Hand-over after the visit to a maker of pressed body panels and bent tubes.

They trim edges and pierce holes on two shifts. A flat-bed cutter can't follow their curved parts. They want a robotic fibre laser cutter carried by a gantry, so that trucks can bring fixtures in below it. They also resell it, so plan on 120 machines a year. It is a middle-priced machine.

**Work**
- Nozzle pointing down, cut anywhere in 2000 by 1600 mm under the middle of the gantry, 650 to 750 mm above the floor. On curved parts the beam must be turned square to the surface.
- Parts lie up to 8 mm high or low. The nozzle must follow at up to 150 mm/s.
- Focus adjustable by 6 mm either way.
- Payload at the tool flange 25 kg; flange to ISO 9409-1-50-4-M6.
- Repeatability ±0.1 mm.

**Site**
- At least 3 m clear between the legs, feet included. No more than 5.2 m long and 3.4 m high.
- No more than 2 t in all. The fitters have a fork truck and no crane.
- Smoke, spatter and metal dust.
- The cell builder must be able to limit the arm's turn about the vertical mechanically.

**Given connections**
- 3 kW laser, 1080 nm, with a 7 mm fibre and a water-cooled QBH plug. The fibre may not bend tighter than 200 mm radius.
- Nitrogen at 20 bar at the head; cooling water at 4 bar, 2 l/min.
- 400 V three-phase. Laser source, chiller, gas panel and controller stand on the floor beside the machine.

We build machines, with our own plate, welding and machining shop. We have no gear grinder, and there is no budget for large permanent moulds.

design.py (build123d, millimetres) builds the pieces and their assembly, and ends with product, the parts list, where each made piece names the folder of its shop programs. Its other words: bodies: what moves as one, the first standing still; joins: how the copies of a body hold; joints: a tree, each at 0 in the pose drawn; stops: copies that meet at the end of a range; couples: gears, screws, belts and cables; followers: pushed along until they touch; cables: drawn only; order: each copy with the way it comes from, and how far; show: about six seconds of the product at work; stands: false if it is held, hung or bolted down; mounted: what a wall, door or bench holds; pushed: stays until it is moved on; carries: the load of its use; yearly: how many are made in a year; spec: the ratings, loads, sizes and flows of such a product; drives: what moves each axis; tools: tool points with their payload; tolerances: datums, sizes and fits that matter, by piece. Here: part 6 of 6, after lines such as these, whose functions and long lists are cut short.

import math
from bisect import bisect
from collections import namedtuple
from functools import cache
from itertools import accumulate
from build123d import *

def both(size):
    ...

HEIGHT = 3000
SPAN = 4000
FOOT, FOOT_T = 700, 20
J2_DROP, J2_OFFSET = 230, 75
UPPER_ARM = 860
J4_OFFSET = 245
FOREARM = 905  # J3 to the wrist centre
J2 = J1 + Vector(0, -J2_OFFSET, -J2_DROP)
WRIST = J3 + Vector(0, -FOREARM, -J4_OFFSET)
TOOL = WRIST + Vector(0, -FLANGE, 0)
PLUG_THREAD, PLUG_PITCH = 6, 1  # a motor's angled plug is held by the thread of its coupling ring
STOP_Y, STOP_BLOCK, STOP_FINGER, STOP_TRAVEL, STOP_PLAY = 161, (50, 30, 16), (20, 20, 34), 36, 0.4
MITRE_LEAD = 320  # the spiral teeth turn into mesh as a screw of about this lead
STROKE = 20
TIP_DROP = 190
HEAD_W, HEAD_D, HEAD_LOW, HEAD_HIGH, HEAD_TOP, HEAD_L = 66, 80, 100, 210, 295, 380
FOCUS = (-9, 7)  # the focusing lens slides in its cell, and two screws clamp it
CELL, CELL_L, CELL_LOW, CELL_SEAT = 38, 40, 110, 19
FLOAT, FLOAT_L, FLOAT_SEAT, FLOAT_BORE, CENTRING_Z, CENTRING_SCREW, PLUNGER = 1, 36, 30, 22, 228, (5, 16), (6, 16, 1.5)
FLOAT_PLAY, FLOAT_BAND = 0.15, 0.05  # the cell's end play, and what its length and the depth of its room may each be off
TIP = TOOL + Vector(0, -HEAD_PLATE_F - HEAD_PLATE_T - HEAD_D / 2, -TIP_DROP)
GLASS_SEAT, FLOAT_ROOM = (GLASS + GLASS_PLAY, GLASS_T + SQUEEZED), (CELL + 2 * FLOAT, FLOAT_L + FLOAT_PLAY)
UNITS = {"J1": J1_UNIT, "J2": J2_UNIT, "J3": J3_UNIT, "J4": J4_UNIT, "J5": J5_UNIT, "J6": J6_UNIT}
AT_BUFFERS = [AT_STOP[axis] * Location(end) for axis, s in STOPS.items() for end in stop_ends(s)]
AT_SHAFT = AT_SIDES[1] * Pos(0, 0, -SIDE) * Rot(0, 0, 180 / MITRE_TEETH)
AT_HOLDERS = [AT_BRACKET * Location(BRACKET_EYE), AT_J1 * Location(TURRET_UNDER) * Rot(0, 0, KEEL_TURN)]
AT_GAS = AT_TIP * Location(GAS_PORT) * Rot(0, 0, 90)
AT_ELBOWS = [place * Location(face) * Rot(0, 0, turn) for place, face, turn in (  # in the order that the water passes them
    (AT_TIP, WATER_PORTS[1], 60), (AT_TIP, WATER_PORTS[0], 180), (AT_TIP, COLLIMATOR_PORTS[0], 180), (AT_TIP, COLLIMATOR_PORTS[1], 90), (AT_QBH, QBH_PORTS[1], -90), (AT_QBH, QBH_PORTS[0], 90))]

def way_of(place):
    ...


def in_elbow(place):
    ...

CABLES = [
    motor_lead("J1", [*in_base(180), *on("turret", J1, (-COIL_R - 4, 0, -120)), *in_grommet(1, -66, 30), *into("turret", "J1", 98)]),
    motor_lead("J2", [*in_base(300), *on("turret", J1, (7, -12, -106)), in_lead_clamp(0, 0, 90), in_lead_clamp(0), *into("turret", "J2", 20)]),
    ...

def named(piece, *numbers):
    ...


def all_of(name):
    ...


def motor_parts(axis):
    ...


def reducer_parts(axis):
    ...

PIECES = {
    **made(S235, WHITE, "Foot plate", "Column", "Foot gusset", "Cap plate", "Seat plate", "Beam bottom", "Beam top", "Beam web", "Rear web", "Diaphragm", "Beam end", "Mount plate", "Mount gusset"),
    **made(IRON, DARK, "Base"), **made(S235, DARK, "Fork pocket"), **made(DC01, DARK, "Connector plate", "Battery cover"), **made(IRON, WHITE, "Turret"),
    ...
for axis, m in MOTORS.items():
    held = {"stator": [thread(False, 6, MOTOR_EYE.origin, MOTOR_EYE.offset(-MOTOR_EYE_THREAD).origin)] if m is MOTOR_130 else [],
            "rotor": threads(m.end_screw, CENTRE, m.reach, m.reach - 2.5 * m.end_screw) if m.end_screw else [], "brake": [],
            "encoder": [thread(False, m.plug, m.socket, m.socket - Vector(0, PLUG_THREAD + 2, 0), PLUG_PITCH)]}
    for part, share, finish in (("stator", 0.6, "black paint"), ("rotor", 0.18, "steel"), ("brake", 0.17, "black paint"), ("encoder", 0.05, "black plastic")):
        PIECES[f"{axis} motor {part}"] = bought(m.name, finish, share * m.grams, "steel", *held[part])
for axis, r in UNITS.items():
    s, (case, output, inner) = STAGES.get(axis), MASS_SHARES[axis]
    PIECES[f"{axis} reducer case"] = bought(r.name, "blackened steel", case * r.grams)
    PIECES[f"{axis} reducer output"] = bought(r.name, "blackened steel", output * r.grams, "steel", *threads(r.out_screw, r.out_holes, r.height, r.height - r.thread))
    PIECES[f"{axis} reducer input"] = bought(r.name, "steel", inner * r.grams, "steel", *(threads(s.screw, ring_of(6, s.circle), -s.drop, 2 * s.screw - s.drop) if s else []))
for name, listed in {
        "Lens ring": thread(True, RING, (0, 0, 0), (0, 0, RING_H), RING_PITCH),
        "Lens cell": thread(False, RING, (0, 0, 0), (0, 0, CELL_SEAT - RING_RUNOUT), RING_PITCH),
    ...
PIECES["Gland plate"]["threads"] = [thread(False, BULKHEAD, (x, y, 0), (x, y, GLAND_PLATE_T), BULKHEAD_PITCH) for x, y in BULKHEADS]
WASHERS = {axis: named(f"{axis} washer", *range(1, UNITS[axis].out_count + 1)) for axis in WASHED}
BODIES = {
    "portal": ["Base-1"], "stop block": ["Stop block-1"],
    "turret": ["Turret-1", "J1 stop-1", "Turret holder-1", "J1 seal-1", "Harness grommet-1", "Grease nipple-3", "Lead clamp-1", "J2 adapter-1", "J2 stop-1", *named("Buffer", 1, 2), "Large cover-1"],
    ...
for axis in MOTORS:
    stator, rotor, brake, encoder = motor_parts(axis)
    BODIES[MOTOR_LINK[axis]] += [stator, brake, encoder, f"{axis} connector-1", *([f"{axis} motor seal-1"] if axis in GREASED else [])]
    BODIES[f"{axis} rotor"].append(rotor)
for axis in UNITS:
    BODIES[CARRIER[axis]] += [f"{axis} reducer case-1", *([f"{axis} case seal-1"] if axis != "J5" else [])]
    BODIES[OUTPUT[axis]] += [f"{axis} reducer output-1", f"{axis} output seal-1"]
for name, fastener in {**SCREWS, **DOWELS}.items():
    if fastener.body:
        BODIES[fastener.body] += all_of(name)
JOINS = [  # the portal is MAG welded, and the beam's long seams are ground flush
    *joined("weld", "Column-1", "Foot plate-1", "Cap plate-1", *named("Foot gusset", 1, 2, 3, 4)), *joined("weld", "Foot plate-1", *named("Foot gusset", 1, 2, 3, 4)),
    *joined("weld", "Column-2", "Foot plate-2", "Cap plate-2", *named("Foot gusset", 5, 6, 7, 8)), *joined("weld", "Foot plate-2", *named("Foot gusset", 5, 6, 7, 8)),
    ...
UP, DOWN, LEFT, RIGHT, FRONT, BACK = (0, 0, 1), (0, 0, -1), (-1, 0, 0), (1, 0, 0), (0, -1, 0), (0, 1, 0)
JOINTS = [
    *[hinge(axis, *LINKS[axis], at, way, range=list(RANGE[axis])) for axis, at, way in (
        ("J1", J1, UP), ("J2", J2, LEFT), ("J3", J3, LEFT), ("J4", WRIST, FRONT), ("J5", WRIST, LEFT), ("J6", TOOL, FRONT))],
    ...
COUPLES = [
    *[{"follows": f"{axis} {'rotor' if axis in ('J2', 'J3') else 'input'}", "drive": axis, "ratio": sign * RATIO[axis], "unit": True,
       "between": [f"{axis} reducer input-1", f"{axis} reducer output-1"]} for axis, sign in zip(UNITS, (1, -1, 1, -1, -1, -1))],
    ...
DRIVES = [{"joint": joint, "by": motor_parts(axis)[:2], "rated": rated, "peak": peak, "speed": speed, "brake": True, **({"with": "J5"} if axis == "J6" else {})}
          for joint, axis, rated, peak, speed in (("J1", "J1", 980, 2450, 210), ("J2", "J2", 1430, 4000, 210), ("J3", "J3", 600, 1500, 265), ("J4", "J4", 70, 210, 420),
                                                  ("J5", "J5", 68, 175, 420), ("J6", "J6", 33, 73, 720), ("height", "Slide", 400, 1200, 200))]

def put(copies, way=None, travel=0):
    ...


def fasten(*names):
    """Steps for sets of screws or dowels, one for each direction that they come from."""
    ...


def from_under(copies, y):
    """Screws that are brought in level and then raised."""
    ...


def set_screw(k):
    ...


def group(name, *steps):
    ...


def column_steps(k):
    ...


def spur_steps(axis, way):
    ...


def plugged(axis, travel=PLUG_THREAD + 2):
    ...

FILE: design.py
def cartridge_steps(axis, buffers, *fittings):
    return [group(f"{axis} reducer", put(reducer_parts(axis)), put(f"{axis} case seal-1", LEFT, 30), put(f"{axis} output seal-1", RIGHT, 20), *fasten(f"{axis} dowel")),
            group(f"{axis} stop", put(f"{axis} stop-1"), *[put(f"Buffer-{k}", way_of(AT_BUFFERS[k - 1]), 15) for k in buffers], *fasten(f"{axis} buffer screw")),
            group(f"{axis} drive", put(f"{axis} adapter-1"), *fasten(f"{axis} vent plug"), put(f"{axis} motor seal-1", LEFT, 10), put(motor_parts(axis), LEFT, 70), *fasten(f"{axis} motor screw"),
                  plugged(axis), *fittings, put(f"@{axis} reducer", RIGHT, 70), *fasten(f"{axis} end screw"))]


def drive_steps(axis, travel):
    return [put(f"@{axis} drive", RIGHT, travel), put(f"@{axis} stop", RIGHT, 60), *fasten(f"{axis} case screw")]


def through_window(axis, side):
    """A wrist motor's plug goes in at the far side's window, passes beside its socket, and is pushed home."""
    return {"put": [f"{axis} connector-1"], "path": [[0, PLUG_THREAD + 1, 0], [0, 0, 18 * side], [0, -PLUG_THREAD - 1, 0], [60 * side, 0, 0]]}


def belt_drive_steps(axis, k, way):
    return group(f"{axis} motor", put(motor_parts(axis)), put(f"Motor plate-{k}", way, 40), *fasten(f"{axis} motor screw"), put(f"Pulley-{2 * k - 1}", way, 25), set_screw(2 * k - 1))


def lens_steps(k, optic):
    return [put(optic, DOWN, 40), put(f"Lens seal-{k}", DOWN, 30), put(f"Lens ring-{k}", DOWN, 30)]


ORDER = [
    column_steps(1), column_steps(2),
    group("beam", put("Beam bottom-1"), put(named("Diaphragm", *range(1, 7)), UP, 50), put("Beam web-1", FRONT, 50), put("Rear web-1", BACK, 50), put(named("Beam end", 1, 2), UP, 300),
          put("Beam top-1", UP, 50), put([*named("Seat plate", 1, 2), "Mount plate-1"], DOWN, 50), put(named("Mount gusset", 1, 2), FRONT, 110), put(named("Mount gusset", 3, 4), BACK, 110)),
    *spur_steps("J1", UP), *cartridge_steps("J2", (1, 2), put("Lead clamp-1", UP, 10), *fasten("J2 clamp screw")), *cartridge_steps("J3", (3, 4)), *spur_steps("J4", FRONT),
    group("J4 drive", put("J4 gear case-1"), *fasten("J4 grease plug"), put("J4 seal-1", FRONT, 55), put("@J4 reducer", FRONT, 50), *fasten("J4 case screw"),
          put("@J4 motor", BACK, 45), *fasten("J4 motor screw"), plugged("J4")),
    group("elbow", put("Elbow-1"), *drive_steps("J3", 230), put("@J4 drive", FRONT, 170), *fasten("Gear case screw"), put("Harness clamp-5", RIGHT, 10), *fasten("Elbow clamp screw")),
    group("upper arm", put("Upper arm-1"), put(named("Stop lug", 1, 2), LEFT, 20), *fasten("Lug screw")),
    group("forearm", put("Forearm-1"), put("J4 sleeve-1", FRONT, 410), *fasten("Wrist dowel")),
    group("fibre guide", put("Fibre bracket-1"), put("Pack holder-1", way_of(AT_HOLDERS[0]), 10)),
    group("gland plate", put("Gland plate-1"), put(named("Wrist socket", 1, 2), FRONT, 20)),
    group("wrist housing", put("Wrist housing-1"), put("Fork grommet-1", FRONT, 15), put("@gland plate", BACK, 15), *fasten("Gland plate screw"), put(named("Wrist plug", 1, 2), BACK, 10)),
    group("J5 reducer", put(reducer_parts("J5")), put("J5 output seal-1", LEFT, 15), *fasten("J5 dowel")),
    group("J6 reducer", put(reducer_parts("J6")), put("J6 case seal-1", BACK, 45), put("J6 output seal-1", FRONT, 15), put("Ring gear-1", BACK, 25), *fasten("Ring gear screw", "J6 dowel")),
    group("wrist", put("Wrist body-1"), *fasten("Fill plug", "Level plug")),
    group("cross shaft", put("Trunnion-1"), put(["Shaft bearing inner-1", "Shaft bearing outer-1"], RIGHT, 15), put("Shaft seal-1", LEFT, 25), put("Cross shaft-1", LEFT, 65),
          put(["Shaft bearing inner-2", "Shaft bearing outer-2"], LEFT, 35), put("Shim-1", RIGHT, 25), put("Shim-2", LEFT, 25), put("Shim-3", LEFT, 25),
          put(named("Key", 1, 2), Plane(AT_SHAFT).x_dir, 10), put("Shaft gear-1", RIGHT, 25), *fasten("Shaft gear screw")),
    belt_drive_steps("J5", 1, RIGHT), belt_drive_steps("J6", 2, LEFT),
    group("tool flange", put("Tool flange-1"), *fasten("Flange dowel")),
    group("connector plate", put("Connector plate-1"), put("Panel socket-1", BACK, 30), *fasten("Socket screw"), put(named("Clamp post", 1, 2), FRONT, 30), put("Base clamp-1", FRONT, 10), *fasten("Post screw")),
    group("battery", put("Battery cover-1"), put(named("Standoff", 1, 2, 3, 4), BACK, 15), put("Battery board-1", FRONT, 25), *fasten("Battery board screw")),
    group("base", put("Base-1"), put("Stop block-1", DOWN, 25), put("Stop plate-1", DOWN, 40), *fasten("Stop plate screw")),
    group("arm", put("Turret-1"), put("J1 seal-1", UP, 80), put("Harness grommet-1", BACK, 40), *fasten("Grease plug"), put("Grease nipple-3", LEFT, 20), put("Turret holder-1", DOWN, 10),
          put("@J1 reducer", UP, 70), put("J1 stop-1", UP, 40), *fasten("J1 case screw"), put("@J1 motor", DOWN, 75), *fasten("J1 motor screw"), plugged("J1"),
          put("@base", UP, 45), *fasten("J1 output screw", "Outlet plug"), put("J1 sleeve-1", UP, 320), put("J1 liner-1", UP, 320), *fasten("Base dowel"),
          put("Earth lug-1", UP, 150), *fasten("Earth screw"),
          *drive_steps("J2", 260), put("@upper arm", RIGHT, 70), put(WASHERS["J2"], RIGHT, 50), *fasten("J2 output screw"),
          put("@elbow", LEFT, 50), put(WASHERS["J3"], RIGHT, 70), *fasten("J3 output screw"), put(named("Grease nipple", 1, 2), RIGHT, 70),
          put("@fibre guide", FRONT, 20), *fasten("Bracket screw"), put("@forearm", FRONT, 120), put(WASHERS["J4"], FRONT, 300), *fasten("J4 output screw"),
          put("@wrist housing", FRONT, 70), *fasten("Wrist screw"), put("@wrist", FRONT, 130), put("@J5 reducer", RIGHT, 40), *fasten("J5 case screw"),
          put(WASHERS["J5"], LEFT, 110), *fasten("J5 output screw"), put("@J6 reducer", FRONT, 50), *fasten("J6 case screw"),
          put("Trunnion seal-1", LEFT, 30), {**put("@cross shaft", LEFT, 60), "lead": MITRE_LEAD, "at": list(WRIST)}, *fasten("Trunnion screw"),
          put(["Wrist bearing inner-1", "Wrist bearing outer-1"], LEFT, 50), put("Bearing retainer-1", LEFT, 40), *fasten("Retainer screw"),
          put("Pulley-2", RIGHT, 25), set_screw(2), put("Pulley-4", LEFT, 25), set_screw(4),
          put("@J5 motor", RIGHT, 130), *fasten("J5 plate screw"), put("@J6 motor", LEFT, 130), *fasten("J6 plate screw"), through_window("J5", -1), through_window("J6", 1),
          {"put": named("Belt", 1, 2), "in_place": "wound"},  # endless belts, slipped on with the motors slid forward, then tensioned
          put("@tool flange", FRONT, 20), *fasten("J6 output screw"),
          put([*named("Harness clamp", 1, 2, 3, 4), "Earth lug-2"], BACK, 20), *fasten("Clamp screw", "Arm earth screw"),
          put("@connector plate", BACK, 65), *fasten("Panel screw"), put("@battery", BACK, 30), *fasten("Battery cover screw"),
          put(["Large cover-1", "Small cover-2", "Belt cover-2"], LEFT, 45), put(["Large cover-2", "Small cover-1", "Belt cover-1"], RIGHT, 45), put("Small cover-3", BACK, 15),
          *fasten("Turret cover screw", "Hub cover screw", "Elbow cover screw", "Barrel cover screw", "Belt cover screw"),
          put("Fork pocket-1", RIGHT, 30), put("Fork pocket-2", LEFT, 30), *fasten("Pocket screw")),
    group("slide motor", put("Slide motor block-1"), put(motor_parts("Slide"), UP, 35), *fasten("Slide motor screw")),
    group("slide drive", put(["Ball screw-1", "Ball nut-1"]), put("Carriage-1", DOWN, 50), *fasten("Nut screw", "Carriage dowel"), put(["Screw support-1", "Screw support ring-1"], UP, 45),
          put("Coupling-1", UP, 15), put("@slide motor", UP, 20), *fasten("Coupling screw")),
    group("slide", put("Slide body-1"), *fasten("Slide dowel"), put("Slide grommet-1", LEFT, 20), put(["Rail-1", "Rail block-1"], FRONT, 60), *fasten("Rail screw"),
          put("@slide drive", FRONT, 60), *fasten("Block screw", "Support screw", "Motor block screw"), plugged("Slide", 40),
          put("Slide cover-1", FRONT, 15), *fasten("Slide cover screw"), put("Wiper-1", FRONT, 15), put("Head plate-1", FRONT, 15), *fasten("Head plate screw", "Head dowel")),
    group("collimator cell", put("Collimator cell-1"), *lens_steps(2, "Collimating lens-1")),
    group("collimator", put("Collimator block-1"), put("@collimator cell", DOWN, 45), *fasten("Centring screw"), put("Plunger-1", LEFT, 20), put("Plunger-2", BACK, 20)),
    group("drawer", put("Drawer-1"), put("Cover glass-1", DOWN, 12), put("Drawer seal-1", DOWN, 8), put("Chamber seal-1", UP, 5)),
    group("lens cell", put("Lens cell-1"), *lens_steps(1, "Focusing lens-1")),
    group("head", put("Head body-1"), put("@lens cell", DOWN, 60), put("Slider gasket-1", RIGHT, 25), put("Focus slider-1", RIGHT, 25), *fasten("Focus screw"),
          put("Collimator seal-1", UP, 8), put("@collimator", UP, 15), *fasten("Collimator screw"), put("Hose clamp-1", LEFT, 10), *fasten("Hose clamp screw"),
          put("Cover glass-2", UP, 12), put("Head seal-1", UP, 8), put("Fibre socket-1", UP, 15), *fasten("Fibre socket screw"), put("Fibre plug-1", UP, 50),
          put("Pack stay-1", BACK, 10), *fasten("Stay screw"), put("Pack clamp-2", FRONT, 10), *fasten("Stay clamp screw"),
          put("Window block-1", DOWN, 15), *fasten("Window screw"), put("@drawer", FRONT, 60), *fasten("Drawer screw"),
          put("Head seal-2", DOWN, 8), put("Cone insulator-1", DOWN, 10), put("Insulator seal-1", DOWN, 8), put("Sensor cone-1", DOWN, 15), put(named("Cone bush", 1, 2, 3, 4), DOWN, 12),
          *fasten("Cone screw", "Cone dowel"), put("Contact pin-1", DOWN, 20), put("Coax bush-1", LEFT, 12),
          put("Cone seal-1", DOWN, 8), put("Ceramic ring-1", DOWN, 10), put("Nozzle nut-1", DOWN, 25), put("Nozzle-1", DOWN, 12),
          put(["Sensor socket-1", *named("Coax socket", 1, 2), "Gas elbow-1", *named("Hose elbow", 1, 4, 5)], LEFT, 12), put(named("Hose elbow", 2, 3, 6), RIGHT, 12),
          put(named("Spacer", 1, 2, 3, 4), FRONT, 25), put("Sensor board-1", FRONT, 25), *fasten("Sensor board screw"), put("Sensor cover-1", FRONT, 10), *fasten("Sensor cover screw")),
    group("tool adapter", put("Tool adapter-1"), *fasten("Adapter dowel")),
    put("@column 1"), put("@column 2", UP, 50), put("@beam", UP, 60), from_under(all_of("Cap screw"), -FOOT),
    put([*named("Column grommet", 1, 2), *named("Edge trim", 1, 2)], BACK, 20), put(named("Small cover", 4, 5), BACK, 15), *fasten("Hand hole screw"),
    put("Pack clamp-1", BACK, 10), *fasten("Web clamp screw"), put("@arm", DOWN, 60),
    from_under(named("Base screw", 1, 3), -FOOT), from_under(named("Base screw", 2, 4), FOOT),
    put("@tool adapter", FRONT, 20), *fasten("Adapter screw"), put("Bracket cheek-1", RIGHT, 20), put("@slide", LEFT, 20), put("Bracket cheek-2", LEFT, 20), *fasten("Cheek screw"),
    put("@head", FRONT, 20), *fasten("Head screw"),
]


def pose(tip, beam, ahead):
    """The six angles that bring the nozzle's tip to a point, with the laser beam along beam and the flange looking ahead."""
    angle = lambda y, x: math.degrees(math.atan2(y, x))
    up = -beam.normalized()
    ahead = (ahead - up * ahead.dot(up)).normalized()
    wrist = tip + up * TIP_DROP - ahead * (WRIST.Y - TIP.Y)
    out, down, forearm = math.hypot(wrist.X, wrist.Y) - J2_OFFSET, J2.Z - wrist.Z, math.hypot(FOREARM, J4_OFFSET)
    bend = math.acos((out ** 2 + down ** 2 - UPPER_ARM ** 2 - forearm ** 2) / (2 * UPPER_ARM * forearm))
    j1 = angle(wrist.X, -wrist.Y)
    j2 = angle(out, down) - angle(forearm * math.sin(bend), UPPER_ARM + forearm * math.cos(bend))
    j3 = math.degrees(bend) - angle(FOREARM, J4_OFFSET)
    ahead, up = (v.rotate(Axis.Z, -j1).rotate(Axis.X, j2 + j3) for v in (ahead, up))
    j4, j5 = angle(-ahead.X, ahead.Z), angle(math.hypot(ahead.X, ahead.Z), -ahead.Y)
    up = up.rotate(Axis.Y, j4).rotate(Axis.X, j5)
    return {axis: round(v, 2) for axis, v in zip(UNITS, (j1, j2, j3, j4, j5, angle(-up.X, up.Z)))}


def cut(poses, seconds):
    """Moves in with the head raised, lowers it to pierce, follows the contour and lifts off."""
    return [{"move": {**poses[0], "height": STROKE / 2}, "seconds": 1}, {"move": {"height": -STROKE / 4}, "seconds": 0.2},
            *[{"move": angles, "seconds": round(seconds / (len(poses) - 1), 3), "steady": True} for angles in poses[1:]], {"move": {"height": STROKE / 2}, "seconds": 0.2}]


DOME, DOME_R, DOME_TILT = Vector(0, -1000, -600), 1200, 15
TUBE, TUBE_R = Vector(1150, 0, 560), 80
DOME_NORMALS = [Vector(UP).rotate(Axis.X, DOME_TILT).rotate(Axis.Z, turn) for turn in range(0, 361, 20)]
TUBE_NORMALS = [Vector(UP).rotate(Axis.X, turn) for turn in range(-75, 76, 15)]
SHOW = [*cut([pose(DOME + n * DOME_R, -n, Vector(FRONT)) for n in DOME_NORMALS], 2.7), *cut([pose(TUBE + n * TUBE_R, -n, Vector(RIGHT)) for n in TUBE_NORMALS], 1.5),
        {"move": {axis: 0 for axis in (*UNITS, "height")}, "seconds": 1}]

product = {
    "name": "Gantry-mounted robotic fibre laser cutter",
    "yearly": 120,
    "pieces": PIECES,
    "bodies": BODIES,
    "joins": JOINS,
    "joints": JOINTS,
    "stops": [{"joint": "height", "at": -STROKE / 2, "between": ["Carriage-1", "Slide body-1"]}, {"joint": "height", "at": STROKE / 2, "between": ["Ball nut-1", "Screw support-1"]},
              *[{"joint": "focus", "at": end, "between": [stop, "Head body-1"]} for end, stop in zip(FOCUS, all_of("Focus screw"))],
              *[{"joint": "stop block", "at": end, "between": ["Stop block-1", "Base-1"]} for end in both(STOP_TRAVEL)]],
    "followers": [{"joint": "stop block", "between": ["Stop block-1", "J1 stop-1"], "pushed": True}],
    "couples": COUPLES,
    "drives": DRIVES,
    "tools": [{"on": "Tool flange-1", "at": list(TOOL), "payload_kg": 25}],  # of which bracket, slide and head take 9
    "carries": [{"on": ["Tool flange-1"], "newtons": 250}],
    "tolerances": {"Collimator block": {"features": [{"at": [CELL / 2 - 2, 0, HEAD_HIGH + FLOAT_ROOM[1]], "place": FLOAT_BAND}]},
                   "Collimator cell": {"features": [{"at": [CELL / 2 - 2, 0, FLOAT_L], "place": FLOAT_BAND}]}},
    "cables": CABLES,
    "order": ORDER,
    "show": SHOW,
    "stands": False,
    "mounted": ["Foot plate-1", "Foot plate-2"],
    "spec": {"grams": 1750000,  # an estimate: 1500 kg of portal and an arm of 250 kg
             "size": [SPAN + FOOT, None, HEIGHT], "volts": 400, "mates": [["Tool flange-1", "PCD 50"]],
             "flows": [{"of": "nitrogen", "bar": 20, "in": in_elbow(AT_GAS), "out": list(TIP + Vector(0, 0, 1)), "bore": 1.5},
                       *[{"of": "water", "bar": 4, "in": in_elbow(inlet), "out": in_elbow(outlet), "bore": 5} for inlet, outlet in zip(AT_ELBOWS[::2], AT_ELBOWS[1::2])]]},
}
